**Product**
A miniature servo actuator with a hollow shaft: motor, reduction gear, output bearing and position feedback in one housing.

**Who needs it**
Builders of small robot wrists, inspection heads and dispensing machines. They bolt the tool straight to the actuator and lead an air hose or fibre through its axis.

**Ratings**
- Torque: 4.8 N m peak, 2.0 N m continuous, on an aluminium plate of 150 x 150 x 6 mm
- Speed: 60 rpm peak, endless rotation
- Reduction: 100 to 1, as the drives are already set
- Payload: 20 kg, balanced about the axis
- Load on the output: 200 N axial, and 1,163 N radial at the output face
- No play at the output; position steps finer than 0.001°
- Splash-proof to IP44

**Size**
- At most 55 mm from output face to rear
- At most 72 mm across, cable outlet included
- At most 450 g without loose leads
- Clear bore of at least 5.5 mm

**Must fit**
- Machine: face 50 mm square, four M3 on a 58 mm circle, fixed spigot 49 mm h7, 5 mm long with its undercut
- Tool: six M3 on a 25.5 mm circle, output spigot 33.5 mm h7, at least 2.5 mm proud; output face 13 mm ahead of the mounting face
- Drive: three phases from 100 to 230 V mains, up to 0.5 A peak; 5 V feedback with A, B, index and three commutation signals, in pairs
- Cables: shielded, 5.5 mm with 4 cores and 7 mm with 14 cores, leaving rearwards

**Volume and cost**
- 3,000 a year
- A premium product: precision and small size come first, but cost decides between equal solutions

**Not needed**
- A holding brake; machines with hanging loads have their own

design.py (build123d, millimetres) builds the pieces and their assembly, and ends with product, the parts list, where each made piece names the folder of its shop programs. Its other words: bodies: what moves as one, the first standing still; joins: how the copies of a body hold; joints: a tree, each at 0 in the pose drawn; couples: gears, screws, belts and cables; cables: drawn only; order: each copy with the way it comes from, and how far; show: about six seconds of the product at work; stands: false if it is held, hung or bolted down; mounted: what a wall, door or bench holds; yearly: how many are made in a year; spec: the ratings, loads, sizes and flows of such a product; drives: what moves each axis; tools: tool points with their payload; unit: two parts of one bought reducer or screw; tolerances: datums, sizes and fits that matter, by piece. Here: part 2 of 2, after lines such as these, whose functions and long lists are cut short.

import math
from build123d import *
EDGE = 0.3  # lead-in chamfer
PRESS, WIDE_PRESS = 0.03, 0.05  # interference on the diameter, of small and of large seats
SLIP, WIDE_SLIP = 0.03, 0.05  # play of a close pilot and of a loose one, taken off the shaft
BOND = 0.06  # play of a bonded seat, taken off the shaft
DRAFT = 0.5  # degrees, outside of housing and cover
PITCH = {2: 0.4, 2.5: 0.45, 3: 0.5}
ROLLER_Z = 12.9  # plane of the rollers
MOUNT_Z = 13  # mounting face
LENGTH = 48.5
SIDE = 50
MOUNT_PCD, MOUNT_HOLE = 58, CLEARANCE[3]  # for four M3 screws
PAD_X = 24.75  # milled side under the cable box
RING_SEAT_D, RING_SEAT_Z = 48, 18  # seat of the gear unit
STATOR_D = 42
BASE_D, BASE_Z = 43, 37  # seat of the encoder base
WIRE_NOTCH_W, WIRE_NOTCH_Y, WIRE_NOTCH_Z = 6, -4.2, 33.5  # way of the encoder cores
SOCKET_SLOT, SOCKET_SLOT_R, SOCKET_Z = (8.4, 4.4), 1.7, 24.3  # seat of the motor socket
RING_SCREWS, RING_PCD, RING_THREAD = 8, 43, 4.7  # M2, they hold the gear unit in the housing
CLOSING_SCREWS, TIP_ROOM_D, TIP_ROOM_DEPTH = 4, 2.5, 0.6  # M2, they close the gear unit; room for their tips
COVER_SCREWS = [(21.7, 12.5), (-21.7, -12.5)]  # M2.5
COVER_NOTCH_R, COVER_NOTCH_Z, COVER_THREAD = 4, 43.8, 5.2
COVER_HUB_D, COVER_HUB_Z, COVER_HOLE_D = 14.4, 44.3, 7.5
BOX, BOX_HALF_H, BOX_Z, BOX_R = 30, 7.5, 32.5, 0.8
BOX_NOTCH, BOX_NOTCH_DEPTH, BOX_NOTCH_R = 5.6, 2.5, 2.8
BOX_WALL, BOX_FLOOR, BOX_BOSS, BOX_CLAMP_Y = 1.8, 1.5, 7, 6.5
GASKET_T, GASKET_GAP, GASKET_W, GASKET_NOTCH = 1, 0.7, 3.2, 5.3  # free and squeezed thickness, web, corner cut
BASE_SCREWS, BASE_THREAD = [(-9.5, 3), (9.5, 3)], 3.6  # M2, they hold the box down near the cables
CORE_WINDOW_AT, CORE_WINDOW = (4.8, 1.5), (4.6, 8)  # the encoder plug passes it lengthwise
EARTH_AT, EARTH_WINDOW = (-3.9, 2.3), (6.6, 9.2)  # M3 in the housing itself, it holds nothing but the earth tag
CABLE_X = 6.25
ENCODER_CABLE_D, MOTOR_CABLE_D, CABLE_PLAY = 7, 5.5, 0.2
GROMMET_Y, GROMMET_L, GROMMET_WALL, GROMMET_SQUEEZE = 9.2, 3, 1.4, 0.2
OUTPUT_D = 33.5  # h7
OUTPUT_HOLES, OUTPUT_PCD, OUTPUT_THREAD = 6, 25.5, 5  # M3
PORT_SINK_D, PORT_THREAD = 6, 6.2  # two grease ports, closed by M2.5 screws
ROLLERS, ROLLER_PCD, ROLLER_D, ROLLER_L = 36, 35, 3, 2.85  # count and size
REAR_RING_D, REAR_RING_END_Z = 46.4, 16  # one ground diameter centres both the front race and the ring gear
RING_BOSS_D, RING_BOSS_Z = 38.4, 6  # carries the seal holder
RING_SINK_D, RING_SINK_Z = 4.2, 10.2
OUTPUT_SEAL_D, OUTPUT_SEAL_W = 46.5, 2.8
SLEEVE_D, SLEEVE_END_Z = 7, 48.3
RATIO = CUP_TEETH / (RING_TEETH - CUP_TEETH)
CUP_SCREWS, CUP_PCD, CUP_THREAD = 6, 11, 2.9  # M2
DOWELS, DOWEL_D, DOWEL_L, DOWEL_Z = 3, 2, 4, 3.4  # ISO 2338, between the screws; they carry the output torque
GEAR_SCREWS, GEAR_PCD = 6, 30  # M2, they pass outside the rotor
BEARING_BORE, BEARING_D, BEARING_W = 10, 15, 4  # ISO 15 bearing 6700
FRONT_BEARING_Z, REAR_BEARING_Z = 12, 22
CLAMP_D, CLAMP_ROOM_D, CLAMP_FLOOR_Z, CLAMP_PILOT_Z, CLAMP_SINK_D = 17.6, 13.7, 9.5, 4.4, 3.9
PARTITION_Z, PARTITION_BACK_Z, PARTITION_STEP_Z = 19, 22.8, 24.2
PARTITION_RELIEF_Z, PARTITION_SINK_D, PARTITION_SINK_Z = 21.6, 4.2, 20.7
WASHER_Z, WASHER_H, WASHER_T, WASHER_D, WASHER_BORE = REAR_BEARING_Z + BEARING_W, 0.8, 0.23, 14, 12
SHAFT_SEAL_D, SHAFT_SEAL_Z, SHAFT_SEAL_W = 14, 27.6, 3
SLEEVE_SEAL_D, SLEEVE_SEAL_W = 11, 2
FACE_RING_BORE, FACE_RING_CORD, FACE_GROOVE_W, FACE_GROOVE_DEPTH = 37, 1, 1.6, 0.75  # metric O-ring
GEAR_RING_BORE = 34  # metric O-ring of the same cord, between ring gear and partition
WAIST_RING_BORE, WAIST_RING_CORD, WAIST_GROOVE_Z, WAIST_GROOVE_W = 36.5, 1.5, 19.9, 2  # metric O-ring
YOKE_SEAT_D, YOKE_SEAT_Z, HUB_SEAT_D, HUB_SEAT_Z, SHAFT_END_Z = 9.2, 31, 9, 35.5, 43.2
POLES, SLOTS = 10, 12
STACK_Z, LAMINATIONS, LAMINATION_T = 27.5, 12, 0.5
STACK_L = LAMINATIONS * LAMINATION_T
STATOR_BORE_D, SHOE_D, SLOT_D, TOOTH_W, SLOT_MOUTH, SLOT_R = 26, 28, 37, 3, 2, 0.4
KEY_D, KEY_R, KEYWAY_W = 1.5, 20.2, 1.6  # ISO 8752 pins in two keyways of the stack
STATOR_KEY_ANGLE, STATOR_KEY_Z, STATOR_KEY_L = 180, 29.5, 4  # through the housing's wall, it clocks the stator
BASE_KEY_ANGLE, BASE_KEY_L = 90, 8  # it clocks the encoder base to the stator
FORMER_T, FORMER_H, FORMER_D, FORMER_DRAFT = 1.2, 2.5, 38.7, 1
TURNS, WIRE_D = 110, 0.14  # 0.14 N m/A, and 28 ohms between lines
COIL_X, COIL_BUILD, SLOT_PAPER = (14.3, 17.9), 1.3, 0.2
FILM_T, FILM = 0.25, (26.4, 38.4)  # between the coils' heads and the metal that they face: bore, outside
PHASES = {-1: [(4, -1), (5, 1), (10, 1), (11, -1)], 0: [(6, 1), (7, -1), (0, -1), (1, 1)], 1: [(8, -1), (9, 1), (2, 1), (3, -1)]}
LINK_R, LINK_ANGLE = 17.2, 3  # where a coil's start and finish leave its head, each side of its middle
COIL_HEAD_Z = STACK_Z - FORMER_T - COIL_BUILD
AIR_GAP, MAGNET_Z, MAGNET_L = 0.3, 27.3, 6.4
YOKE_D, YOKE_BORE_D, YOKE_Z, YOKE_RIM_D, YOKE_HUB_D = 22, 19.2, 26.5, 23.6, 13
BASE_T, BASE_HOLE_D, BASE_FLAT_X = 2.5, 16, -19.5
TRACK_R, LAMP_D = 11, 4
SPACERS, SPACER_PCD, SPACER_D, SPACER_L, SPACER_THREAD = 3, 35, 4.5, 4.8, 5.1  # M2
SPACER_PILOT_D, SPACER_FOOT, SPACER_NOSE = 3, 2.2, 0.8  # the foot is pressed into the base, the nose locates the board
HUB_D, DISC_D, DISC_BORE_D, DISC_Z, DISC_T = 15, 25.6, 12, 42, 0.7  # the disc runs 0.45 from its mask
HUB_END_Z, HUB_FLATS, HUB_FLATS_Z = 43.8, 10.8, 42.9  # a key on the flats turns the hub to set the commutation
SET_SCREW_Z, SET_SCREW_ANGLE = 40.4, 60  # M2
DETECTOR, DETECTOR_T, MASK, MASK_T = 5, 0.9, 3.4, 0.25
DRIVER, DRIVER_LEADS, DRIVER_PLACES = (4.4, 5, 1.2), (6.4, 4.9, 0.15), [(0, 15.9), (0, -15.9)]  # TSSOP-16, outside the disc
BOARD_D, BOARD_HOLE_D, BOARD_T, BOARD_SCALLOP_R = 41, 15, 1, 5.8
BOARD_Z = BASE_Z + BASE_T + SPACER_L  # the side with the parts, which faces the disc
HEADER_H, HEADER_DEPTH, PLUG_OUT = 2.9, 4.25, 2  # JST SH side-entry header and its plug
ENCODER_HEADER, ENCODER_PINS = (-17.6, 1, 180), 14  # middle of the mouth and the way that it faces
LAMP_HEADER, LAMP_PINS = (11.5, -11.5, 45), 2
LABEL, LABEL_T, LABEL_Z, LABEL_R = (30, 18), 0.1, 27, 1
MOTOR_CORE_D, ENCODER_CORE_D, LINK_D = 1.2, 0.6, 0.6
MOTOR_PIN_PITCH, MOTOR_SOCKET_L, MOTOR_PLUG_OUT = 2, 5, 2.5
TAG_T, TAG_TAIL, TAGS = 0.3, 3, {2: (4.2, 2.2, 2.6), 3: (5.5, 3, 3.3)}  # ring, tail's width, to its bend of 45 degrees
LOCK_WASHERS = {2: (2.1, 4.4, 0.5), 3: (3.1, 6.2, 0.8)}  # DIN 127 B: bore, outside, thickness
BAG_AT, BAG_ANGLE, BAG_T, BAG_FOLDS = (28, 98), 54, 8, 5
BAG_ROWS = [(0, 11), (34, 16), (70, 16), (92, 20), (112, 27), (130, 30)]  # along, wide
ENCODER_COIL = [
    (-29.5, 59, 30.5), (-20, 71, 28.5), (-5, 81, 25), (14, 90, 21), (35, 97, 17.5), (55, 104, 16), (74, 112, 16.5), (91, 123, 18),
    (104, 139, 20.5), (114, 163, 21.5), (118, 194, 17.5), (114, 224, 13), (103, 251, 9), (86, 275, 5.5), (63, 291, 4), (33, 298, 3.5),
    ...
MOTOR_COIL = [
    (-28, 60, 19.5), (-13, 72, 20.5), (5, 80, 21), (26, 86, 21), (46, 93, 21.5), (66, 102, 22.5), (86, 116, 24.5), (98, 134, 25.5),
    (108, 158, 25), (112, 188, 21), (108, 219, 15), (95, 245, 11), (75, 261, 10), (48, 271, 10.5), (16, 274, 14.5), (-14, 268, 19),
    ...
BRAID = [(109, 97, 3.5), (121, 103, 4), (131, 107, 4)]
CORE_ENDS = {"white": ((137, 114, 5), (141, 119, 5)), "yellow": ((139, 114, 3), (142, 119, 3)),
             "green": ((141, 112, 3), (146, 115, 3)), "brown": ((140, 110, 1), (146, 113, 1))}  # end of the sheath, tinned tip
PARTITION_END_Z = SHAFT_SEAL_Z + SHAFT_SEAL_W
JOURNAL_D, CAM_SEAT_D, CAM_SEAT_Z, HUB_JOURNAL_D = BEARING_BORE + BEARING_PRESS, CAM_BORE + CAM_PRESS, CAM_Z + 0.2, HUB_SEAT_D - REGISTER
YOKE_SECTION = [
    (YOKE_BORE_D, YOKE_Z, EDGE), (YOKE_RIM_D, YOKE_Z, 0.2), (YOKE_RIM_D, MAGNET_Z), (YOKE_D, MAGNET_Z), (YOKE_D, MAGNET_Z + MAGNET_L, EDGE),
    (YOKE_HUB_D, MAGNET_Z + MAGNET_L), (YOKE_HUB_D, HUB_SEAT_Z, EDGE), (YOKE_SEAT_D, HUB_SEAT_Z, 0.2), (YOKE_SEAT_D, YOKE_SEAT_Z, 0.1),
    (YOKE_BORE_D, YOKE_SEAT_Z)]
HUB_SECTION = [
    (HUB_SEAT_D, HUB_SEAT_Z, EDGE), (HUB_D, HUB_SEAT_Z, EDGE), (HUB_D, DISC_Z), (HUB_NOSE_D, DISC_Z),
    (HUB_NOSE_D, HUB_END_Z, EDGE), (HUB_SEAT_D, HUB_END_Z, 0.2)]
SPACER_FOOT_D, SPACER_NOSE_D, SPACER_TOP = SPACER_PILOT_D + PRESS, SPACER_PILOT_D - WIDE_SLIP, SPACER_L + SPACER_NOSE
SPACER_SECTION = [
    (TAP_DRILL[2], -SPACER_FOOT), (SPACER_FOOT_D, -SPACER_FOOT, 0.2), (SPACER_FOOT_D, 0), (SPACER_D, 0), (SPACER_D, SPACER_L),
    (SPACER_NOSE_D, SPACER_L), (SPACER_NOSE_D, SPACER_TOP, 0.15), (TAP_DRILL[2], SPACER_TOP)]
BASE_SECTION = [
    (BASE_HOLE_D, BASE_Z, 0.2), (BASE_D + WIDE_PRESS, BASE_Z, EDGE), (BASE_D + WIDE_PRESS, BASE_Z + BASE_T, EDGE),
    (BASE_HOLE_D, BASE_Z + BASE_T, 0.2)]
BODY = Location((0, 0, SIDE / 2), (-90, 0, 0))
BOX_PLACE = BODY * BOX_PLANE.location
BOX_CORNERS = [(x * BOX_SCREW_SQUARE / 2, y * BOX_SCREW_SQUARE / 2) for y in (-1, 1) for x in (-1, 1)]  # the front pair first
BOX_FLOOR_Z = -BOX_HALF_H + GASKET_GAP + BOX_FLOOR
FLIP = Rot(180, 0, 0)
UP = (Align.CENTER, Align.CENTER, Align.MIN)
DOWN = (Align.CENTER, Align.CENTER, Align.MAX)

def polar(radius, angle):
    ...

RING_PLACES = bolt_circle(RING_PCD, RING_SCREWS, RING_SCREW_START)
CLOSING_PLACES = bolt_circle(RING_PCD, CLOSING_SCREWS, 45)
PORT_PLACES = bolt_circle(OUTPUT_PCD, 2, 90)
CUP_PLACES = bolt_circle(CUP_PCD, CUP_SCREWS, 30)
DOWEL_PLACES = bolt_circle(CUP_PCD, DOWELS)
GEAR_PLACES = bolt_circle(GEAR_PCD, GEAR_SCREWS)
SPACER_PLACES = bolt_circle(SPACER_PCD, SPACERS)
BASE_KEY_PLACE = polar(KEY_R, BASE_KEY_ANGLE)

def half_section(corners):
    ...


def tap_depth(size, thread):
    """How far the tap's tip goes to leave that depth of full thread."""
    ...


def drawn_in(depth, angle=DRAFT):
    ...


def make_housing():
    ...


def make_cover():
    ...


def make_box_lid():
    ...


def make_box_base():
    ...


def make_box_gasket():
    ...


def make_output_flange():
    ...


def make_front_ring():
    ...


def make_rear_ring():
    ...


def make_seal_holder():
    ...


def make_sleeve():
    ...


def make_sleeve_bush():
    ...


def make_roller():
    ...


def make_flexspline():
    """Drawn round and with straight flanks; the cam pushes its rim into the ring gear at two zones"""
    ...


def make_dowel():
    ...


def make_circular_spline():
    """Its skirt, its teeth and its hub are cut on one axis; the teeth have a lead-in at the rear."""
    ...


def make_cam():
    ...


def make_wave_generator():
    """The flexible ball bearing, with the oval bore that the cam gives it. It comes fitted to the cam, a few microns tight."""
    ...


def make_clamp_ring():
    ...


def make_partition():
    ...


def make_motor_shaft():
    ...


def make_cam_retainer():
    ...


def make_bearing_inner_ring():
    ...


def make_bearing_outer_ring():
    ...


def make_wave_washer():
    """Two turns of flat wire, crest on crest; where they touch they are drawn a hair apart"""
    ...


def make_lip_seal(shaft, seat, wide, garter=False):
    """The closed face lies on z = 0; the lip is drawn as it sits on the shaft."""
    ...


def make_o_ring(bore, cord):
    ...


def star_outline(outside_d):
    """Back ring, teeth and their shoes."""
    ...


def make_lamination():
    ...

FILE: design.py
def make_coil_former():
    with BuildPart() as former:
        extrude(star_outline(FORMER_D), amount=FORMER_T)
        with BuildSketch(Plane.XY.offset(FORMER_T)):
            Circle(SHOE_D / 2)
            Circle(STATOR_BORE_D / 2, mode=Mode.SUBTRACT)
            with PolarLocations(SHOE_D / 2, SLOTS, 180 / SLOTS):
                Rectangle(SHOE_D - STATOR_BORE_D + 2, SLOT_MOUTH, mode=Mode.SUBTRACT)
        extrude(amount=FORMER_H - FORMER_T, taper=FORMER_DRAFT)
        lean = 2 * drawn_in(FORMER_H - FORMER_T, FORMER_DRAFT)
        revolve(half_section([(SLOT_D, FORMER_T), (FORMER_D, FORMER_T), (FORMER_D - lean, FORMER_H), (SLOT_D + lean, FORMER_H)]), Axis.Z)
    return former.part


def slot_outline(inset):
    """The slot between the first two teeth."""
    with BuildSketch() as slot:
        Polygon((0, 0), polar(STATOR_D, 0), polar(STATOR_D, 360 / SLOTS), align=None)
        Circle(SLOT_D / 2 - inset, mode=Mode.INTERSECT)
        Circle(SHOE_D / 2 + inset, mode=Mode.SUBTRACT)
        for angle in (0, 360 / SLOTS):
            Rectangle(STATOR_D, TOOTH_W + 2 * inset, angle, mode=Mode.SUBTRACT)
        fillet(slot.vertices(), SLOT_R - inset)
    return slot.sketch


def make_slot_liner():
    """It runs through stack and formers. Its flaps are folded over the slot's mouth after winding, and are drawn as one wall"""
    with BuildPart() as liner:
        with BuildSketch():
            add(slot_outline(0))
            add(slot_outline(SLOT_PAPER), mode=Mode.SUBTRACT)
        extrude(amount=STACK_L / 2 + FORMER_T, both=True)
    return liner.part


def make_coil():
    wide, long = TOOTH_W + 2 * SLOT_PAPER, STACK_L + 2 * FORMER_T
    with BuildPart() as coil:
        with BuildSketch(Plane.YZ.offset(COIL_X[0])):
            RectangleRounded(wide + 2 * COIL_BUILD, long + 2 * COIL_BUILD, COIL_BUILD + 0.3)
        extrude(amount=COIL_X[1] - COIL_X[0])
        fillet(coil.edges().group_by(Axis.X)[0] + coil.edges().group_by(Axis.X)[-1], 0.5)
        Box(STATOR_D, wide, long, mode=Mode.SUBTRACT)
    return coil.part


def make_insulator():
    return make_ring(*FILM, FILM_T)


def make_rotor_yoke():
    with BuildPart() as yoke:
        revolve(half_section(YOKE_SECTION), Axis.Z)
    return yoke.part


def make_magnet():
    """One ring that carries all the poles, north and south in turn."""
    inside, outside = YOKE_D + BOND, STATOR_BORE_D - 2 * AIR_GAP
    with BuildPart() as magnet:
        revolve(half_section([(inside, 0, 0.2), (outside, 0, 0.2), (outside, MAGNET_L, 0.2), (inside, MAGNET_L, 0.2)]), Axis.Z)
    return magnet.part


def make_spring_pin(length):
    """ISO 8752, as it sits in its hole."""
    with BuildPart() as pin:
        Cylinder(KEY_D / 2, length, align=DOWN)
        chamfer(pin.edges().filter_by(GeomType.CIRCLE), 0.15)
        Hole(KEY_D / 2 - 0.3)
        Box(KEY_D, 0.2, length, align=(Align.MIN, Align.CENTER, Align.MAX), mode=Mode.SUBTRACT)
    return pin.part


# ---- Encoder
def make_encoder_base():
    with BuildPart() as base:
        revolve(half_section(BASE_SECTION), Axis.Z)
        split(bisect_by=Plane.YZ.offset(BASE_FLAT_X))
        for places, d in (([(TRACK_R, 0)], LAMP_D), (SPACER_PLACES, SPACER_PILOT_D), ([BASE_KEY_PLACE], KEY_D)):
            with Locations(*places):
                Cylinder(d / 2, LENGTH, align=UP, mode=Mode.SUBTRACT)
    return base.part


def make_board_spacer():
    with BuildPart() as spacer:
        revolve(half_section(SPACER_SECTION), Axis.Z)
        with Locations((0, 0, SPACER_TOP)):
            Cylinder(2 / 2, tap_depth(2, SPACER_THREAD), align=DOWN, mode=Mode.SUBTRACT)
    return spacer.part


def make_disc_hub():
    with BuildPart() as hub:
        revolve(half_section(HUB_SECTION), Axis.Z)
        with Locations(Location((0, 0, SET_SCREW_Z), (0, 90, 0))):
            Cylinder(2 / 2, HUB_D, align=UP, mode=Mode.SUBTRACT)
        with Locations((0, 0, HUB_FLATS_Z)), GridLocations(0, 2 * HUB_FLATS, 1, 2):
            Box(HUB_D, HUB_FLATS, HUB_END_Z - HUB_FLATS_Z, align=UP, mode=Mode.SUBTRACT)
    return hub.part


def make_ring(bore, outside, high):
    """Code disc, washers and insulators."""
    with BuildPart() as ring:
        Cylinder(outside / 2, high, align=UP)
        Hole(bore / 2)
    return ring.part


def make_chip(side, high):
    """Detector and mask."""
    with BuildPart() as chip:
        Box(side, side, high, align=UP)
    return chip.part


def make_line_driver():
    """Each row of leads is drawn as one strip."""
    with BuildPart() as driver:
        Box(*DRIVER, align=UP)
        Box(*DRIVER_LEADS, align=UP)
    return driver.part


def make_lamp():
    with BuildPart() as lamp:
        Cylinder((LAMP_D - BOND) / 2, BASE_T - 0.5, align=DOWN)
        Cylinder(LAMP_D / 2 + 0.4, 0.8, align=UP)
        Cylinder(LAMP_D / 2 - 0.4, 2, align=UP)
        fillet(lamp.edges().group_by(Axis.Z)[-1], 1.1)
    return lamp.part


def board_outline():
    """Seen from the side with the parts, which turns the actuator's y round."""
    with BuildSketch() as outline:
        Circle(BOARD_D / 2)
        with Locations(*[(x, -y) for x, y in COVER_SCREWS]):
            Circle(BOARD_SCALLOP_R, mode=Mode.SUBTRACT)
        Circle(BOARD_HOLE_D / 2, mode=Mode.SUBTRACT)
    return outline.sketch


def make_encoder_board():
    with BuildPart() as board:
        extrude(board_outline(), amount=BOARD_T)
        with Locations(*SPACER_PLACES):
            Hole(SPACER_PILOT_D / 2)
    return board.part


def make_header(pins):
    """The mouth is at x = 0 and faces +x; the foot is z = 0. The opening lies off the middle, which keys the plug."""
    with BuildPart() as header:
        Box(HEADER_DEPTH, pins + 2, HEADER_H, align=(Align.MAX, Align.CENTER, Align.MIN))
        with Locations((0, 0, 0.6)):
            Box(3, pins + 0.8, 1.9, align=(Align.MAX, Align.CENTER, Align.MIN), mode=Mode.SUBTRACT)
    return header.part


def make_plug(pins):
    with BuildPart() as plug:
        with Locations((0, 0, 0.6)):
            Box(3, pins + 0.8 + 2 * PRESS, 1.9, align=(Align.MAX, Align.CENTER, Align.MIN))
        with Locations((0, 0, 0.1)):
            Box(PLUG_OUT, pins + 1, HEADER_H - 0.1, align=(Align.MIN, Align.CENTER, Align.MIN))
    return plug.part


# ---- Bought parts in the cable box, and outside
def motor_plug_outline(grip=0):
    with BuildSketch() as outline:
        RectangleRounded(SOCKET_SLOT[0] - 1.6 + grip, SOCKET_SLOT[1] - 1.6, 0.8)
        with Locations((0, SOCKET_SLOT[1] / 2 - 0.8)):
            Rectangle(1, 0.8)  # key
    return outline.sketch


def make_motor_socket():
    with BuildPart() as socket:
        with BuildSketch():
            RectangleRounded(SOCKET_SLOT[0] - BOND, SOCKET_SLOT[1] - BOND, SOCKET_SLOT_R)
        extrude(amount=-MOTOR_SOCKET_L)
        extrude(motor_plug_outline(), amount=1.2 - MOTOR_SOCKET_L, mode=Mode.SUBTRACT)
    return socket.part


def make_motor_plug():
    with BuildPart() as plug:
        extrude(motor_plug_outline(2 * PRESS), amount=1.2 - MOTOR_SOCKET_L)
        with BuildSketch():
            RectangleRounded(SOCKET_SLOT[0] - 0.8, SOCKET_SLOT[1] - 0.4, 1.4)
        extrude(amount=MOTOR_PLUG_OUT)
    return plug.part


def make_solder_tag(size):
    ring, wide, bend = TAGS[size]
    with BuildPart() as tag:
        with BuildSketch():
            Circle(ring / 2)
            Rectangle(wide, bend, align=(Align.CENTER, Align.MIN))
            Circle(size / 2 + 0.1, mode=Mode.SUBTRACT)
        extrude(amount=TAG_T)
        with Locations(Location((0, bend, 0), (45, 0, 0))):
            Box(wide, TAG_TAIL, TAG_T, align=(Align.CENTER, Align.MIN, Align.MIN))
    return tag.part


def make_lock_washer(size):
    """Pressed flat."""
    bore, outside, thick = LOCK_WASHERS[size]
    with BuildPart() as washer:
        add(make_ring(bore, outside, thick))
        Box(0.2, outside, thick, align=(Align.CENTER, Align.MAX, Align.MIN), mode=Mode.SUBTRACT)
    return washer.part


def make_grommet(cable):
    with BuildPart() as grommet:
        outside = cable + 2 * GROMMET_WALL
        revolve(half_section([(cable, -GROMMET_L / 2), (outside, -GROMMET_L / 2, EDGE), (outside, GROMMET_L / 2, EDGE), (cable, GROMMET_L / 2)]), Axis.Z)
    return grommet.part


def make_label():
    with BuildPart() as label:
        with BuildSketch():
            RectangleRounded(*LABEL, LABEL_R)
        extrude(amount=LABEL_T)
    return label.part


# ---- Screws: the origin is the middle of the face that bears, or of the top of a countersunk or set screw, the shank points to -z
def screw_shank(size, length):
    with BuildPart() as shank:
        Cylinder(size / 2, length, align=DOWN)
        chamfer(shank.edges().group_by(Axis.Z)[0], 0.12 * size)
    return shank.part


def hexagon(z, across):
    with BuildSketch(Plane.XY.offset(z)) as socket:
        RegularPolygon(across / 2, 6, major_radius=False)
    return socket.sketch


def make_cap_screw(length):
    """ISO 4762 M2."""
    with BuildPart() as screw:
        Cylinder(3.8 / 2, 2, align=UP)
        chamfer(screw.edges().group_by(Axis.Z)[-1], 0.15)
        add(screw_shank(2, length))
        extrude(hexagon(2, 1.5), amount=-1.1, mode=Mode.SUBTRACT)
    return screw.part


def make_pan_screw(size, length):
    """ISO 7045."""
    across, head = {2: (4, 1.6), 2.5: (5, 2.1), 3: (5.6, 2.4)}[size]
    with BuildPart() as screw:
        Cylinder(across / 2, head, align=UP)
        fillet(screw.edges().group_by(Axis.Z)[-1], 0.55 * head)
        add(screw_shank(size, length))
        with BuildSketch(Plane.XY.offset(head)):
            Rectangle(1.1 * size, 0.25 * size)
            Rectangle(0.25 * size, 1.1 * size)
        extrude(amount=-0.6 * head, mode=Mode.SUBTRACT)
    return screw.part


def make_port_screw():
    """ISO 10642 M2.5 x 5."""
    with BuildPart() as screw:
        Cone(2.5 / 2, 5.6 / 2, 1.55, align=DOWN)
        add(screw_shank(2.5, 5))
        extrude(hexagon(0, 1.5), amount=-1.1, mode=Mode.SUBTRACT)
    return screw.part


def make_set_screw():
    """ISO 4026 M2 x 3."""
    with BuildPart() as screw:
        add(screw_shank(2, 3))
        extrude(hexagon(0, 0.9), amount=-1.2, mode=Mode.SUBTRACT)
    return screw.part


# ---- Where the copies stand
def station(z, x=0, y=0):
    return BODY * Pos(x, y, z)


def header_place(header):
    x, y, facing = header
    return station(BOARD_Z, x, y) * Rot(0, 0, facing) * FLIP


ROLLER_PLACES = [station(ROLLER_Z) * Rot(0, 0, k * 360 / ROLLERS) * Pos(ROLLER_PCD / 2, 0) * Rot(0, 45 if k % 2 else -45, 0) for k in range(ROLLERS)]
HUB_PLACE = BODY * Rot(0, 0, SET_SCREW_ANGLE)
SOCKET_PLACE = BOX_PLACE * Pos(0, SOCKET_Z - BOX_Z, -BOX_HALF_H)
EARTH_PLACE = BOX_PLACE * Location((*EARTH_AT, -BOX_HALF_H), (0, 0, 180))
SHIELD_PLACE = BOX_PLACE * Location((*BASE_SCREWS[1], BOX_FLOOR_Z), (0, 0, 180))
BASE_SCREW_PLACES = [BOX_PLACE * Pos(*BASE_SCREWS[0], BOX_FLOOR_Z), SHIELD_PLACE * Pos(0, 0, TAG_T)]
STATOR_KEY_PLACE = station(STATOR_KEY_Z) * Rot(0, 0, STATOR_KEY_ANGLE) * Pos(STATOR_D / 2 - 1 + STATOR_KEY_L, 0) * Rot(0, 90, 0)
TOOTH_PLACES = [station(STACK_Z + STACK_L / 2) * Rot(0, 0, k * 360 / SLOTS) for k in range(SLOTS)]
LABEL_PLACE = station(LABEL_Z, y=drawn_in(LABEL_Z - MOUNT_Z) - SIDE / 2) * Rot(90 - DRAFT, 0, 0)


# ---- Cables
def point(place, *xyz):
    return [round(v, 2) for v in (place * Pos(*xyz)).position]


def way(place, *xyz):
    return [round(v, 3) for v in ((place * Pos(*xyz)).position - place.position).normalized()]


def lead(d, finish, place, stops):
    """A cable on the housing through (point, direction) pairs that are given in the frame of place."""
    return {"d": d, "finish": finish, "through": [["housing", point(place, *at), way(place, *along)] for at, along in stops]}


def flowing(points):
    """Gives each point the direction of a smooth line through its neighbours."""
    spots = [Vector(p) for p in points]
    chords = [b - a for a, b in zip(spots, spots[1:])]
    between = [a.normalized() * b.length + b.normalized() * a.length for a, b in zip(chords, chords[1:])]
    return [(p, tuple(v)) for p, v in zip(points, [chords[0], *between, chords[-1]])]


def main_cable(x, d, coil):
    clamp = [point(BOX_PLACE, x, y, 0) for y in (BOX_CLAMP_Y, BOX / 2 - 1)]
    return lead(d, "#85858a plastic", Location(), [(p, (0, 1, 0)) for p in clamp] + flowing(clamp + coil)[2:])


def encoder_core(pin, colour):
    """From its pin of the plug along the cover's wall, out through notch and window, and back into the jacket."""
    x, y, z = ENCODER_HEADER[0] - PLUG_OUT, ENCODER_HEADER[1] + pin - (ENCODER_PINS - 1) / 2, BOARD_Z - HEADER_H / 2
    column, layer = divmod(pin, 3)
    wall_x, notch_y, low = x - 2.2 - 0.4 * layer, 0.7 * (column - 2) - CORE_WINDOW_AT[0], WIRE_NOTCH_Z + 0.7 + 0.7 * layer
    end_x, end_y = -PAD_X - BOX_HALF_H + 1.2 * (layer - 1), -CABLE_X + column - 2
    across = Vector(0, notch_y - y, -3).normalized()
    return lead(ENCODER_CORE_D, f"{colour} plastic", BODY, [
        ((x, y, z), (-1, 0, 0)), ((wall_x, y + 2.2 * across.Y, z + 2.2 * across.Z), tuple(across)), ((wall_x, notch_y, low + 2.4), (0, 0, -1)),
        ((wall_x - 2.4, notch_y, low), (-1, 0, 0)), ((end_x + 3.4, notch_y, low), (-1, 0, 0)), ((end_x, end_y, BOX_Z + BOX_CLAMP_Y + 0.5), (0, 0, 1))])


def motor_core(pin, colour):
    x, y, z = pin * MOTOR_PIN_PITCH, SOCKET_Z - BOX_Z, MOTOR_PLUG_OUT - BOX_HALF_H
    return lead(MOTOR_CORE_D, f"{colour} plastic", BOX_PLACE, [
        ((x, y, z), (0, 0, 1)), ((x - 0.4, y + 0.3, -1), (-0.3, 0.2, 1)), ((1.4 * pin - 3.6, y + 4.6, 3.4), (-0.5, 1, 0.3)),
        ((1.3 * pin - CABLE_X, BOX_CLAMP_Y + 0.5, 0.6), (0, 1, -0.1))])


def tag_wire(d, finish, place, size, loop, x, z):
    """From the tag's tail in a loop back to the jacket."""
    rise = TAG_TAIL / math.sqrt(2)
    wire = lead(d, finish, BOX_PLACE, [*loop, ((x, BOX_CLAMP_Y + 0.5, z), (0, 1, 0))])
    wire["through"].insert(0, ["housing", point(place, 0, TAGS[size][2] + rise, rise + TAG_T), way(place, 0, 1, 1)])
    return wire


def lamp_wire(side, colour):
    x, y, facing = LAMP_HEADER
    along, across = polar(1, facing), polar(side / 2, facing - 90)
    start = (x + PLUG_OUT * along[0] + across[0], y + PLUG_OUT * along[1] + across[1], BOARD_Z - HEADER_H / 2)
    end = polar(LAMP_D / 2 + 0.4, 12 * side - 65)
    return lead(0.4, f"{colour} plastic", BODY, [(start, (*along, 0)), ((TRACK_R + end[0], end[1], BASE_Z + BASE_T + 0.4), (-0.5, 1, 0))])


def round_stator(first, last, radius, drop):
    """Points of a sleeved winding wire that runs ahead of the coils, between two angles."""
    steps = max(2, round(abs(last - first) / 20))
    arc = [(*polar(radius, first + (last - first) * k / steps), COIL_HEAD_Z - drop) for k in range(1, steps)]
    return [(*polar(LINK_R, first), COIL_HEAD_Z), *arc, (*polar(LINK_R, last), COIL_HEAD_Z)]


def coil_ends(tooth, sense):
    """The angles at which the phase enters and leaves a coil."""
    return [tooth * 360 / SLOTS + side * sense * LINK_ANGLE for side in (-1, 1)]


def coil_link(first, last, radius, drop):
    """The short way round from one angle to the other."""
    return lead(LINK_D, SLEEVING, BODY, flowing(round_stator(first, first + (last - first + 180) % 360 - 180, radius, drop)))


def phase_wires(pin, radius, drop):
    """From its pin of the socket through the four coils; the middle pin's coil lies right ahead of it. The long link runs at radius and drop."""
    ends = [coil_ends(*coil) for coil in PHASES[pin]]
    socket = (MOTOR_SOCKET_L - PAD_X, -pin * MOTOR_PIN_PITCH, SOCKET_Z)
    way_round = round_stator(180 + 5 * pin, ends[0][0], LINK_R + 0.4, 1.2)
    onward = flowing(way_round)[1:] if pin else [(way_round[-1], (1, 0.5, 0.4))]
    tracks = [(LINK_R - 1, 0.5), (radius, drop), (LINK_R - 1, 0.5)]
    return [lead(LINK_D, SLEEVING, BODY, [(socket, (1, 0, 0)), *onward]),
            *[coil_link(left, entered, *track) for (_, left), (entered, _), track in zip(ends, ends[1:], tracks)]]


def star_link(pin):
    """From an outer phase's last coil to the middle phase's."""
    return coil_link(coil_ends(*PHASES[pin][-1])[1], coil_ends(*PHASES[0][-1])[1], 18, 1.4)


def bag_fold(k):
    across = k / (BAG_FOLDS - 1) - 0.5
    fold = [(along, across * (wide - BAG_T), BAG_T / 2) for along, wide in BAG_ROWS]
    return lead(BAG_T, "#33363f plastic", Location((*BAG_AT, 0), (0, 0, BAG_ANGLE)), flowing(fold))


SLEEVING = "#e8e0c8 plastic"
CORE_COLOURS = ["red", "black", *["white", "brown", "grey", "pink", "blue", "violet"] * 2]  # green is kept for the earth
CABLES = [
    main_cable(CABLE_X, ENCODER_CABLE_D, ENCODER_COIL),
    main_cable(-CABLE_X, MOTOR_CABLE_D, MOTOR_COIL),
    *[encoder_core(pin, colour) for pin, colour in enumerate(CORE_COLOURS)],
    *[motor_core(pin, colour) for pin, colour in ((-1, "white"), (0, "brown"), (1, "yellow"))],
    # The earth core has the most slack, so that it tears last
    tag_wire(MOTOR_CORE_D, "green plastic", EARTH_PLACE, 3, [((-6.6, -5, -0.6), (-0.9, 0.1, 0.8)), ((-10.6, -0.6, 1), (0, 1, -0.1))], -CABLE_X - 1.4, -0.7),
    tag_wire(ENCODER_CORE_D, "tin", SHIELD_PLACE, 2, [((9.5, -0.4, 0.6), (0, 1, 0))], CABLE_X + 2.6, -1),  # encoder cable's shield
    lamp_wire(1, "red"), lamp_wire(-1, "black"),
    *phase_wires(-1, 15.4, 1.4), *phase_wires(0, 18.6, 0.6), *phase_wires(1, 16.6, 1.4), star_link(-1), star_link(1),
    lead(MOTOR_CABLE_D - 0.5, "#9a9478 steel", Location(), flowing(MOTOR_COIL[-2:] + BRAID)[1:]),  # bared braid
    *[lead(MOTOR_CORE_D, f"{colour} plastic", Location(), flowing([BRAID[1], BRAID[2], *ends])[1:3]) for colour, ends in CORE_ENDS.items()],
    *[lead(0.8, "tin", Location(), flowing(ends)) for ends in CORE_ENDS.values()],
    *[bag_fold(k) for k in range(BAG_FOLDS)],
]

if __name__ == "__main__":
    roller, lamination, former, coil, liner = make_roller(), make_lamination(), make_coil_former(), make_coil(), make_slot_liner()
    inner_ring, outer_ring, dowel = make_bearing_inner_ring(), make_bearing_outer_ring(), make_dowel()
    spacer, lock_washer, insulator = make_board_spacer(), make_lock_washer(2), make_insulator()
    ring_screw, closing_screw, cup_screw, gear_screw = make_cap_screw(12), make_cap_screw(8), make_cap_screw(6), make_cap_screw(4)
    long_screw, short_screw, board_screw, base_screw = make_pan_screw(2.5, 16), make_pan_screw(2.5, 10), make_pan_screw(2, 5), make_pan_screw(2, 6)
    port_screw, line_driver = make_port_screw(), make_line_driver()
    assembly = Compound(children=[
        BODY * make_housing(),  # Housing-1
        BODY * make_cover(),  # Rear cover-1
        *[station(COVER_NOTCH_Z, x, y) * short_screw for x, y in COVER_SCREWS],  # Cover screw
        station(COVER_HUB_Z) * make_lip_seal(SLEEVE_D - SLIP, SLEEVE_SEAL_D, SLEEVE_SEAL_W),  # Sleeve seal-1
        BODY * make_sleeve_bush(),  # Sleeve bush-1
        LABEL_PLACE * make_label(),  # Label-1
        BODY * make_output_flange(),  # Output flange-1
        *[station((PORT_SINK_D - 5.6) / 2, x, y) * FLIP * port_screw for x, y in PORT_PLACES],  # Grease port screw
        BODY * make_sleeve(),  # Sleeve-1
        BODY * make_front_ring(),  # Front outer race-1
        BODY * make_rear_ring(),  # Rear outer race-1
        *[place * roller for place in ROLLER_PLACES],  # Roller
        *[station(RING_SINK_Z, x, y) * FLIP * ring_screw for x, y in RING_PLACES],  # Race screw
        *[station(RING_SINK_Z, x, y) * FLIP * closing_screw for x, y in CLOSING_PLACES],  # Closing screw
        BODY * make_seal_holder(),  # Seal holder-1

        station(RING_BOSS_Z - OUTPUT_SEAL_W) * make_lip_seal(OUTPUT_D, OUTPUT_SEAL_D, OUTPUT_SEAL_W, garter=True),  # Output seal-1
        BODY * make_flexspline(),  # Flexspline-1
        *[station(DOWEL_Z, x, y) * dowel for x, y in DOWEL_PLACES],  # Cup dowel
        BODY * make_circular_spline(),  # Circular spline-1
        BODY * make_wave_generator(),  # Wave generator-1
        BODY * make_cam(),  # Wave generator cam-1
        BODY * make_clamp_ring(),  # Clamp ring-1
        *[station(CLAMP_FLOOR_Z, x, y) * cup_screw for x, y in CUP_PLACES],  # Cup screw
        BODY * make_partition(),  # Partition-1
        *[station(PARTITION_SINK_Z, x, y) * gear_screw for x, y in GEAR_PLACES],  # Gear screw
        station(REAR_RING_END_Z + FACE_GROOVE_DEPTH / 2) * make_o_ring(FACE_RING_BORE, FACE_RING_CORD),  # Face O-ring-1
        station(PARTITION_Z - FACE_GROOVE_DEPTH / 2) * make_o_ring(GEAR_RING_BORE, FACE_RING_CORD),  # Gear O-ring-1
        station(WAIST_GROOVE_Z + WAIST_GROOVE_W / 2) * make_o_ring(WAIST_RING_BORE, WAIST_RING_CORD),  # Waist O-ring-1
        BODY * make_motor_shaft(),  # Motor shaft-1
        BODY * make_cam_retainer(),  # Cam retainer-1
        *[station(z) * inner_ring for z in (FRONT_BEARING_Z, REAR_BEARING_Z)],  # Bearing inner ring
        *[station(z) * outer_ring for z in (FRONT_BEARING_Z, REAR_BEARING_Z)],  # Bearing outer ring
        station(WASHER_Z) * make_wave_washer(),  # Wave washer-1
        station(PARTITION_END_Z) * FLIP * make_lip_seal(BEARING_BORE, SHAFT_SEAL_D, SHAFT_SEAL_W),  # Shaft seal-1
        BODY * make_rotor_yoke(),  # Rotor yoke-1
        station(MAGNET_Z) * make_magnet(),  # Magnet-1
        *[station(STACK_Z + k * LAMINATION_T) * lamination for k in range(LAMINATIONS)],  # Stator lamination
        *[place * former for place in (station(STACK_Z) * FLIP, station(STACK_Z + STACK_L))],  # Coil former
        *[place * liner for place in TOOTH_PLACES],  # Slot liner
        *[place * coil for place in TOOTH_PLACES],  # Stator coil
        station(PARTITION_BACK_Z) * insulator,  # Front insulator-1
        station(STACK_Z + STACK_L + FORMER_H) * insulator,  # Rear insulator-1
        STATOR_KEY_PLACE * make_spring_pin(STATOR_KEY_L),  # Stator key-1
        SOCKET_PLACE * make_motor_socket(),  # Motor socket-1
        SOCKET_PLACE * make_motor_plug(),  # Motor plug-1
        BODY * make_encoder_base(),  # Encoder base-1
        station(BASE_Z + BASE_T, *BASE_KEY_PLACE) * make_spring_pin(BASE_KEY_L),  # Encoder key-1
        station(BASE_Z + BASE_T, TRACK_R) * make_lamp(),  # Encoder LED-1
        HUB_PLACE * make_disc_hub(),  # Disc hub-1
        HUB_PLACE * Pos(HUB_JOURNAL_D / 2 + 3, 0, SET_SCREW_Z) * Rot(0, 90, 0) * make_set_screw(),  # Hub set screw-1
        station(DISC_Z) * make_ring(DISC_BORE_D, DISC_D, DISC_T),  # Code disc-1
        *[station(BASE_Z + BASE_T, x, y) * spacer for x, y in SPACER_PLACES],  # Board spacer
        station(BOARD_Z + BOARD_T) * FLIP * make_encoder_board(),  # Encoder board-1
        station(BOARD_Z, TRACK_R) * FLIP * make_chip(DETECTOR, DETECTOR_T),  # Detector-1
        station(BOARD_Z - DETECTOR_T, TRACK_R) * FLIP * make_chip(MASK, MASK_T),  # Encoder mask-1
        *[station(BOARD_Z, x, y) * FLIP * line_driver for x, y in DRIVER_PLACES],  # Line driver
        *[station(BOARD_Z + BOARD_T, x, y) * board_screw for x, y in SPACER_PLACES],  # Board screw
        header_place(ENCODER_HEADER) * make_header(ENCODER_PINS),  # Encoder socket-1
        header_place(ENCODER_HEADER) * make_plug(ENCODER_PINS),  # Encoder plug-1
        header_place(LAMP_HEADER) * make_header(LAMP_PINS),  # LED socket-1
        header_place(LAMP_HEADER) * make_plug(LAMP_PINS),  # LED plug-1
        BOX_PLACE * Pos(0, 0, -BOX_HALF_H + (GASKET_GAP - GASKET_T) / 2) * make_box_gasket(),  # Box gasket-1
        BOX_PLACE * make_box_base(),  # Box base-1
        BOX_PLACE * make_box_lid(),  # Box lid-1
        SHIELD_PLACE * make_solder_tag(2),  # Solder tag-1
        *[place * lock_washer for place in BASE_SCREW_PLACES],  # Lock washer
        *[place * Pos(0, 0, LOCK_WASHERS[2][2]) * base_screw for place in BASE_SCREW_PLACES],  # Base screw
        EARTH_PLACE * make_solder_tag(3),  # Earth tag-1
        EARTH_PLACE * Pos(0, 0, TAG_T) * make_lock_washer(3),  # Earth washer-1
        EARTH_PLACE * Pos(0, 0, TAG_T + LOCK_WASHERS[3][2]) * make_pan_screw(3, 5),  # Earth screw-1
        BOX_PLACE * Location((CABLE_X, GROMMET_Y, 0), (90, 0, 0)) * make_grommet(ENCODER_CABLE_D),  # Encoder cable grommet-1
        BOX_PLACE * Location((-CABLE_X, GROMMET_Y, 0), (90, 0, 0)) * make_grommet(MOTOR_CABLE_D),  # Motor cable grommet-1
        *[BOX_PLACE * Pos(x, y, BOX_HALF_H - BOX_NOTCH_DEPTH) * long_screw for x, y in BOX_CORNERS[:2]],  # Box screw
        *[BOX_PLACE * Pos(x, y, BOX_HALF_H - BOX_NOTCH_DEPTH) * short_screw for x, y in BOX_CORNERS[2:]],  # Lid screw
    ])


# ---- The product
FRONT, REAR, BOX_SIDE, ABOVE = [0, -1, 0], [0, 1, 0], [-1, 0, 0], [0, 0, 1]
GEAR_SET = "strain wave reducer, size 8 cup set made to order, 100 to 1, 2.4 N m, 4.8 N m peak"
BALL_BEARING = "ball bearing 6700-2RS C3, 10 x 15 x 4"


def copies(name, count):
    return [f"{name}-{k + 1}" for k in range(count)]


def put(names, side, travel=60):
    return {"put": [names] if isinstance(names, str) else names, "from": side, "travel": travel}


def made(folder, material, finish):
    return {"folder": folder, "material": material, "finish": finish}


def bought(name, material, finish, grams, **more):
    return {"bought": name, "material": material, "finish": finish, "grams": grams, **more}


def radial(angle):
    return way(BODY, *polar(1, angle), 0)


ORDER = [
    {"put": ["Housing-1"]}, put("Stator key-1", BOX_SIDE, 15),
    {"group": "stator", "steps": [
        {"put": ["Stator lamination-1"]},
        *[put(name, REAR, 15) for name in copies("Stator lamination", LAMINATIONS)[1:]],
        put("Coil former-1", FRONT, 15), put("Coil former-2", REAR, 15), put(copies("Slot liner", SLOTS), REAR, 15),
        {"put": copies("Stator coil", SLOTS), "in_place": "wound"}, put("Rear insulator-1", REAR, 15)]},
    put("@stator", REAR), put("Motor socket-1", BOX_SIDE, 20),
    {"group": "shaft", "steps": [
        {"put": ["Motor shaft-1"]}, put(["Wave generator cam-1", "Wave generator-1"], FRONT, 20), put("Cam retainer-1", FRONT, 20),
        put(["Bearing inner ring-1", "Bearing outer ring-1"], FRONT, 20), put(["Bearing inner ring-2", "Bearing outer ring-2"], REAR, 30)]},
    {"group": "rotor", "steps": [{"put": ["Rotor yoke-1"]}, put("Magnet-1", REAR, 20)]},
    {"group": "input", "steps": [
        {"put": ["Partition-1"]}, put("Shaft seal-1", REAR, 15), put("Waist O-ring-1", REAR, 20),
        put("Wave washer-1", FRONT, 20), put("@shaft", FRONT, 40), put("@rotor", REAR, 25)]},
    {"group": "ring gear", "steps": [{"put": ["Circular spline-1"]}, put("Face O-ring-1", FRONT, 15), put("Gear O-ring-1", REAR, 15)]},
    {"group": "gear unit", "steps": [
        # The rollers are picked by grade and laid in grease; the closed bearing's preload is tried by its drag before the gear goes in
        {"put": ["Output flange-1"]},
        *[put(name, radial(k * 360 / ROLLERS), 10) for k, name in enumerate(copies("Roller", ROLLERS))],
        put("Rear outer race-1", REAR, 20), put("Front outer race-1", FRONT, 25), put("@ring gear", REAR, 20),
        put(copies("Closing screw", CLOSING_SCREWS), FRONT, 25),
        # The cup goes into the ring gear round and in view; the wave generator follows last, while its shaft is turned slowly
        put(copies("Cup dowel", DOWELS), REAR, 25), put("Flexspline-1", REAR, 25), put("Clamp ring-1", REAR, 25),
        put(copies("Cup screw", CUP_SCREWS), REAR, 25),
        put("@input", REAR, 25), put(copies("Gear screw", GEAR_SCREWS), REAR, 35), put("Front insulator-1", REAR, 30)]},
    put("@gear unit", FRONT), put(copies("Race screw", RING_SCREWS), FRONT, 30),
    {"group": "seal", "steps": [{"put": ["Seal holder-1"]}, put("Output seal-1", FRONT, 15)]},
    put("@seal", FRONT, 20), put(copies("Grease port screw", 2), FRONT, 15),
    {"group": "light", "steps": [
        {"put": ["Encoder base-1"]}, put("Encoder key-1", REAR, 15), put(copies("Board spacer", SPACERS), REAR, 15), put("Encoder LED-1", REAR, 15)]},
    put("@light", REAR, 25),
    # The set screw rides in the hub, still slack, through the base's bore
    {"group": "disc", "steps": [{"put": ["Disc hub-1"]}, put("Hub set screw-1", radial(SET_SCREW_ANGLE), 15), put("Code disc-1", REAR, 15)]},
    put("@disc", REAR, 25),
    {"group": "board", "steps": [
        {"put": ["Encoder board-1"]}, put(["Detector-1", *copies("Line driver", 2), "Encoder socket-1", "LED socket-1"], FRONT, 15), put("Encoder mask-1", FRONT, 15)]},
    put("@board", REAR, 20), put(copies("Board screw", SPACERS), REAR, 20),
    # The encoder plug is on its cable, which is already threaded through its grommet, the box's base and the gasket
    put("LED plug-1", radial(LAMP_HEADER[2]), 4), put("Encoder plug-1", BOX_SIDE, 20),
    # A direct current holds the rotor while the hub, which rests on the yoke, is turned to the commutation edge and locked from the side
    {"group": "cover", "steps": [{"put": ["Rear cover-1"]}, put("Sleeve bush-1", FRONT, 20), put("Sleeve seal-1", FRONT, 20)]},
    put("@cover", REAR, 25), put(copies("Cover screw", 2), REAR, 25),
    put("Sleeve-1", FRONT),  # the bush holds it on the axis while its glue sets
    put("Box gasket-1", BOX_SIDE, 20), put("Box base-1", BOX_SIDE, 20), put(["Solder tag-1", "Earth tag-1"], BOX_SIDE, 20),
    put([*copies("Lock washer", 2), "Earth washer-1"], BOX_SIDE, 20), put([*copies("Base screw", 2), "Earth screw-1"], BOX_SIDE, 25),
    put("Motor plug-1", BOX_SIDE, 25), put(["Encoder cable grommet-1", "Motor cable grommet-1"], BOX_SIDE, 20), put("Box lid-1", BOX_SIDE, 20),
    put(copies("Box screw", 2) + copies("Lid screw", 2), BOX_SIDE, 25), put("Label-1", ABOVE, 15),
]

product = {
    "name": "Hollow-shaft servo actuator, 50 mm frame, 100 to 1",
    "yearly": 3000,
    "pieces": {
        "Housing": made("housing", "aluminium A380", "aluminium"),
        "Rear cover": made("rear_cover", "aluminium A380", "aluminium"),
        "Box base": made("box_base", "aluminium A380", "aluminium"),
        "Box lid": made("box_lid", "aluminium A380", "aluminium"),
        "Box gasket": made("box_gasket", "foam", "black rubber"),
        "Output flange": made("output_flange", "bearing steel 100Cr6", "blackened steel"),
        "Front outer race": made("front_outer_race", "bearing steel 100Cr6", "chrome"),
        "Rear outer race": made("rear_outer_race", "bearing steel 100Cr6", "ground steel"),
        "Seal holder": made("seal_holder", "stainless steel 303", "grey steel"),
        "Sleeve": made("sleeve", "mild steel S235", "nickel"),
        "Sleeve bush": made("sleeve_bush", "acetal (POM)", "black plastic"),
        "Clamp ring": made("clamp_ring", "steel C45", "steel"),
        "Partition": made("partition", "aluminium 6061-T6", "aluminium"),
        "Motor shaft": made("motor_shaft", "alloy steel 42CrMo4", "bright steel"),
        "Cam retainer": made("cam_retainer", "free-cutting steel 11SMnPb30", "steel"),
        "Rotor yoke": made("rotor_yoke", "free-cutting steel 11SMnPb30", "steel"),
        "Stator lamination": made("stator_lamination", "electrical steel M400-50A", "grey steel"),
        "Coil former": made("coil_former", "PBT-GF30 V0", "white plastic"),
        "Front insulator": made("insulator", "PET", "white plastic"),
        "Rear insulator": made("insulator", "PET", "white plastic"),
        "Encoder base": made("encoder_base", "aluminium 6061-T6", "aluminium"),
        "Board spacer": made("board_spacer", "brass C360", "brass"),
        "Disc hub": made("disc_hub", "aluminium 6061-T6", "aluminium"),
        "Encoder board": made("encoder_board", "FR4", "green"),
        "Flexspline": bought(GEAR_SET, "alloy steel", "bright steel", 2.5, flexible=True),
        "Circular spline": bought(GEAR_SET, "ductile iron", "grey steel", 27, threads=[
            {"male": False, "d": 2, "pitch": PITCH[2], "from": [x, y, z], "to": [x, y, REAR_RING_END_Z]}
            for places, z in ((GEAR_PLACES, PARTITION_Z), (CLOSING_PLACES, RING_SEAT_Z)) for x, y in places]),
        "Wave generator": bought(GEAR_SET, "bearing steel", "bright steel", 2.2),
        "Wave generator cam": bought(GEAR_SET, "alloy steel", "ground steel", 1.8),
        "Roller": bought("bearing roller 3 x 2.85, ground and graded", "bearing steel", "bright steel", 0.16),
        "Bearing inner ring": bought(BALL_BEARING, "bearing steel", "bright steel", 0.7),
        "Bearing outer ring": bought(BALL_BEARING, "bearing steel", "bright steel", 1.3),
        "Wave washer": bought("crest-to-crest wave spring washer for bearing 6700, 14 x 12 x 0.23, two turns, 1.7 high free, 23 N",
                              "spring steel", "bright steel", 0.14, flexible=True),
        "Output seal": bought("rotary shaft seal 33.5 x 46.5 x 2.8 with garter spring, nbr", "rubber NBR", "black rubber", 2.6),  # made to order
        "Shaft seal": bought("springless rotary shaft seal 10 x 14 x 3, fkm", "rubber FKM", "brown rubber", 0.4),
        "Sleeve seal": bought("springless rotary shaft seal 7 x 11 x 2, nbr", "rubber NBR", "black rubber", 0.2),
        "Face O-ring": {"bought": f"ORING {FACE_RING_BORE}x{FACE_RING_CORD}"},
        "Gear O-ring": {"bought": f"ORING {GEAR_RING_BORE}x{FACE_RING_CORD}"},
        "Waist O-ring": {"bought": f"ORING {WAIST_RING_BORE}x{WAIST_RING_CORD}"},
        "Magnet": bought(f"radially oriented neodymium ring magnet N38SH, 25.4 x 22 x 6.4, magnetised with {POLES} poles", "neodymium", "nickel", 5.9),
        "Stator coil": bought(f"motor winding: enamelled copper wire {WIRE_D}, {TURNS} turns, class B, potted", "copper", "copper", 0.45),
        "Slot liner": bought("slot insulation, aramid paper 0.2, class F, cut and folded", "aramid paper", "#e8e0c8 plastic", 0.03),
        "Stator key": bought(f"slotted spring pin ISO 8752 {KEY_D} x {STATOR_KEY_L}", "spring steel", "oiled spring steel", 0.03),
        "Encoder key": bought(f"slotted spring pin ISO 8752 {KEY_D} x {BASE_KEY_L}", "spring steel", "oiled spring steel", 0.07),
        "Code disc": bought("glass code disc 25.6 x 12 x 0.7, 2000 lines, index and 10-pole commutation tracks", "glass", "clear", 0.7),
        "Encoder mask": bought("glass reticle 3.4 x 3.4 for a 2000-line disc", "glass", "clear", 0.01),
        "Encoder LED": bought("infrared LED 850 nm 20 mA with lens and leads", "epoxy", "clear", 0.1),
        "Detector": bought("optical encoder chip iC-PT2620H, 5 V, ABZ and UVW, QFN 5 x 5", "epoxy", "black plastic", 0.06),
        "Line driver": bought("quad differential line driver AM26C31, 5 V, TSSOP-16", "epoxy", "black plastic", 0.06),
        "Encoder socket": bought("keyed header JST SM14B-SRSS-TB, 14 pins, 50 V 1 A", "nylon", "white plastic", 0.3),
        "Encoder plug": bought("keyed plug JST SHR-14V-S, 14 pins, 50 V 1 A", "nylon", "white plastic", 0.2),
        "LED socket": bought("keyed header JST SM02B-SRSS-TB, 2 pins, 50 V 1 A", "nylon", "white plastic", 0.07),
        "LED plug": bought("keyed plug JST SHR-02V-S, 2 pins, 50 V 1 A", "nylon", "white plastic", 0.04),
        "Motor socket": bought("keyed socket, 3 pins at 2 mm, 250 V 3 A", "nylon", "white plastic", 0.2),
        "Motor plug": bought("keyed plug, 3 pins at 2 mm, 250 V 3 A", "nylon", "white plastic", 0.2),
        "Solder tag": bought("solder tag M2, short tail bent up 45 deg", "brass, tinned", "tinned", 0.05),
        "Lock washer": bought("spring lock washer M2, DIN 127 B, 2.1 x 4.4 x 0.5", "spring steel", "zinc steel", 0.04),
        "Earth tag": bought("solder tag M3, short tail bent up 45 deg", "brass, tinned", "tinned", 0.08),
        "Earth washer": bought("spring lock washer M3, DIN 127 B, 3.1 x 6.2 x 0.8", "spring steel", "zinc steel", 0.12),
        "Encoder cable grommet": bought("rubber grommet, sleeve 7 x 9.8 x 3", "rubber NBR", "black rubber", 0.15),
        "Motor cable grommet": bought("rubber grommet, sleeve 5.5 x 8.3 x 3", "rubber NBR", "black rubber", 0.12),
        "Label": bought("self-adhesive rating label 30 x 18, silver polyester", "PET", "#ececec plastic", 0.07),
        "Cup dowel": {"bought": f"ISO2338 {DOWEL_D}x{DOWEL_L}"},
        "Race screw": {"bought": "ISO4762 M2x12", "finish": "blackened steel"},
        "Closing screw": {"bought": "ISO4762 M2x8", "finish": "blackened steel"},
        "Cup screw": {"bought": "ISO4762 M2x6", "finish": "blackened steel"},
        "Gear screw": {"bought": "ISO4762 M2x4", "finish": "blackened steel"},
        "Grease port screw": {"bought": "ISO10642 M2.5x5", "finish": "stainless steel"},
        "Hub set screw": {"bought": "ISO4026 M2x3"},
        "Board screw": {"bought": "ISO7045 M2x5"},
        "Base screw": {"bought": "ISO7045 M2x6"},
        "Earth screw": {"bought": "ISO7045 M3x5"},
        "Cover screw": {"bought": "ISO7045 M2.5x10", "finish": "blackened steel"},
        "Box screw": {"bought": "ISO7045 M2.5x16", "finish": "blackened steel"},
        "Lid screw": {"bought": "ISO7045 M2.5x10", "finish": "blackened steel"},
    },
    "bodies": {
        "housing": ["Housing-1"],
        "output": ["Output flange-1", "Sleeve-1", "Flexspline-1", "Clamp ring-1", "Bearing outer ring-1",
                   *copies("Cup screw", CUP_SCREWS), *copies("Cup dowel", DOWELS), *copies("Grease port screw", 2)],
        "rotor": ["Motor shaft-1", "Wave generator cam-1", "Wave generator-1", "Cam retainer-1", "Rotor yoke-1", "Magnet-1",
                  "Disc hub-1", "Hub set screw-1", "Code disc-1", *copies("Bearing inner ring", 2)],
    },
    "joins": [
        ["Seal holder-1", "Front outer race-1", "press"], ["Output seal-1", "Seal holder-1", "press"],
        ["Shaft seal-1", "Partition-1", "press"], ["Sleeve seal-1", "Rear cover-1", "press"], ["Sleeve bush-1", "Rear cover-1", "press"],
        ["Sleeve-1", "Output flange-1", "glue"],
        ["Wave generator cam-1", "Motor shaft-1", "press"], ["Rotor yoke-1", "Motor shaft-1", "press"],
        *[[name, "Motor shaft-1", "press"] for name in copies("Bearing inner ring", 2)],
        ["Magnet-1", "Rotor yoke-1", "glue"],
        ["Stator key-1", "Housing-1", "press"], ["Encoder key-1", "Encoder base-1", "press"],
        *[[name, "Encoder base-1", "press"] for name in copies("Board spacer", SPACERS)],
        *[[name, "Housing-1", "glue"] for name in copies("Stator lamination", LAMINATIONS)],
        *[[f"Stator lamination-{k}", f"Stator lamination-{k + 1}", "glue"] for k in range(1, LAMINATIONS)],
        ["Coil former-1", "Stator lamination-1", "glue"], ["Coil former-2", f"Stator lamination-{LAMINATIONS}", "glue"],
        *[[name, "Coil former-1", "glue"] for name in copies("Stator coil", SLOTS) + copies("Slot liner", SLOTS)],  # potted in epoxy
        ["Front insulator-1", "Partition-1", "glue"], ["Rear insulator-1", "Coil former-2", "glue"],
        ["Motor socket-1", "Housing-1", "glue"],
        ["Encoder base-1", "Housing-1", "press"], ["Encoder LED-1", "Encoder base-1", "glue"], ["Code disc-1", "Disc hub-1", "glue"],
        *[[name, "Encoder board-1", "solder"] for name in ("Detector-1", *copies("Line driver", 2), "Encoder socket-1", "LED socket-1")],
        ["Encoder mask-1", "Detector-1", "glue"], ["Label-1", "Housing-1", "glue"],
        *[[f"{name} plug-1", f"{name} socket-1", "press"] for name in ("Motor", "Encoder", "LED")],  # friction locks, pulled by hand
        # Thread locker, which a key undoes, on the screws that turn or bear the torque; it also seals gear and port screws
        *[[name, "Output flange-1", "glue"] for name in copies("Cup screw", CUP_SCREWS) + copies("Grease port screw", 2)],
        *[[name, "Circular spline-1", "glue"] for name in copies("Gear screw", GEAR_SCREWS) + copies("Closing screw", CLOSING_SCREWS)],
        *[[name, "Housing-1", "glue"] for name in copies("Race screw", RING_SCREWS)], ["Hub set screw-1", "Disc hub-1", "glue"],
        # Liquid gasket, which a knife parts, keeps splashes out of the seams of cover and lid
        ["Rear cover-1", "Housing-1", "glue"], ["Box lid-1", "Box base-1", "glue"],
    ],
    "joints": [
        {"name": "output", "type": "hinge", "on": "housing", "moves": "output", "at": point(BODY, 0, 0, ROLLER_Z), "axis": REAR},
        {"name": "rotor", "type": "hinge", "on": "housing", "moves": "rotor", "at": point(BODY, 0, 0, REAR_BEARING_Z), "axis": REAR},
    ],
    "couples": [{"follows": "rotor", "drive": "output", "ratio": -RATIO, "between": ["Wave generator-1", "Flexspline-1"], "unit": True}],
    # 0.14 N m/A x 0.48 A x 100 at 72% gives the peak; 6000 rpm at the motor is 360 degrees a second.
    "drives": [{"joint": "output", "by": ["Stator coil-1", "Magnet-1"], "rated": 2.0, "peak": 4.8, "speed": 360, "brake": False}],
    "tools": [{"on": "Output flange-1", "at": point(BODY, 0, 0, 0), "payload_kg": 20}],  # the bearing's 200 N, balanced about the axis
    # Rails, both from the servo drive in its cabinet, which has the fuses, the overload trip and the stop button:
    #   motor: three phases from 100 to 230 V AC, 0.20 A continuous and 0.48 A peak. The motor cable (4 x 0.34 mm2) reaches the motor plug;
    #     from its socket each phase passes four coils to the star point. The fourth core ends on the earth tag, the shield at the drive.
    #   encoder: 5 V DC, 226 mA, which the drive has still to be confirmed to give. The encoder cable (14 x 0.08 mm2) reaches the encoder plug with 5 V, 0 V and the pairs A, B, Z, U, V, W
    #   There is no brake, fan or limit switch.
    "cables": CABLES,
    "order": ORDER,
    "show": [{"move": {"output": 90}, "seconds": 1.5}, {"move": {"output": 180}, "seconds": 1.5},
             {"move": {"output": 360}, "seconds": 1.5}, {"move": {"output": 0}, "seconds": 2}],
    # Turned press fits that alone hold the rotor's yoke and the encoder's base
    "tolerances": {
        "Rotor yoke": {"features": [{"at": [YOKE_SEAT_D / 2, 0, (YOKE_SEAT_Z + HUB_SEAT_Z) / 2], "size": "H7"}]},
        "Encoder base": {"features": [{"at": [(BASE_D + WIDE_PRESS) / 2, 0, BASE_Z + BASE_T / 2], "size": [-0.02, 0]}]},
    },
    "stands": False,
    "mounted": ["Housing-1"],
    "spec": {
        "size": [SIDE + 2 * BOX_HALF_H, LENGTH, SIDE],
        "grams": 400,
        "volts": 230,
        "ip": 44,
        "mates": [["Housing-1", f"PCD {MOUNT_PCD}"], ["Output flange-1", f"PCD {OUTPUT_PCD}"]],
        "loads": [{"joint": "output", "newton_metres": 4.8}, {"on": "Output flange-1", "newtons": 200, "way": REAR},
                  {"on": "Output flange-1", "newtons": 1163, "way": [0, 0, -1], "at": point(BODY, 0, 0, 0)}],
    },
}
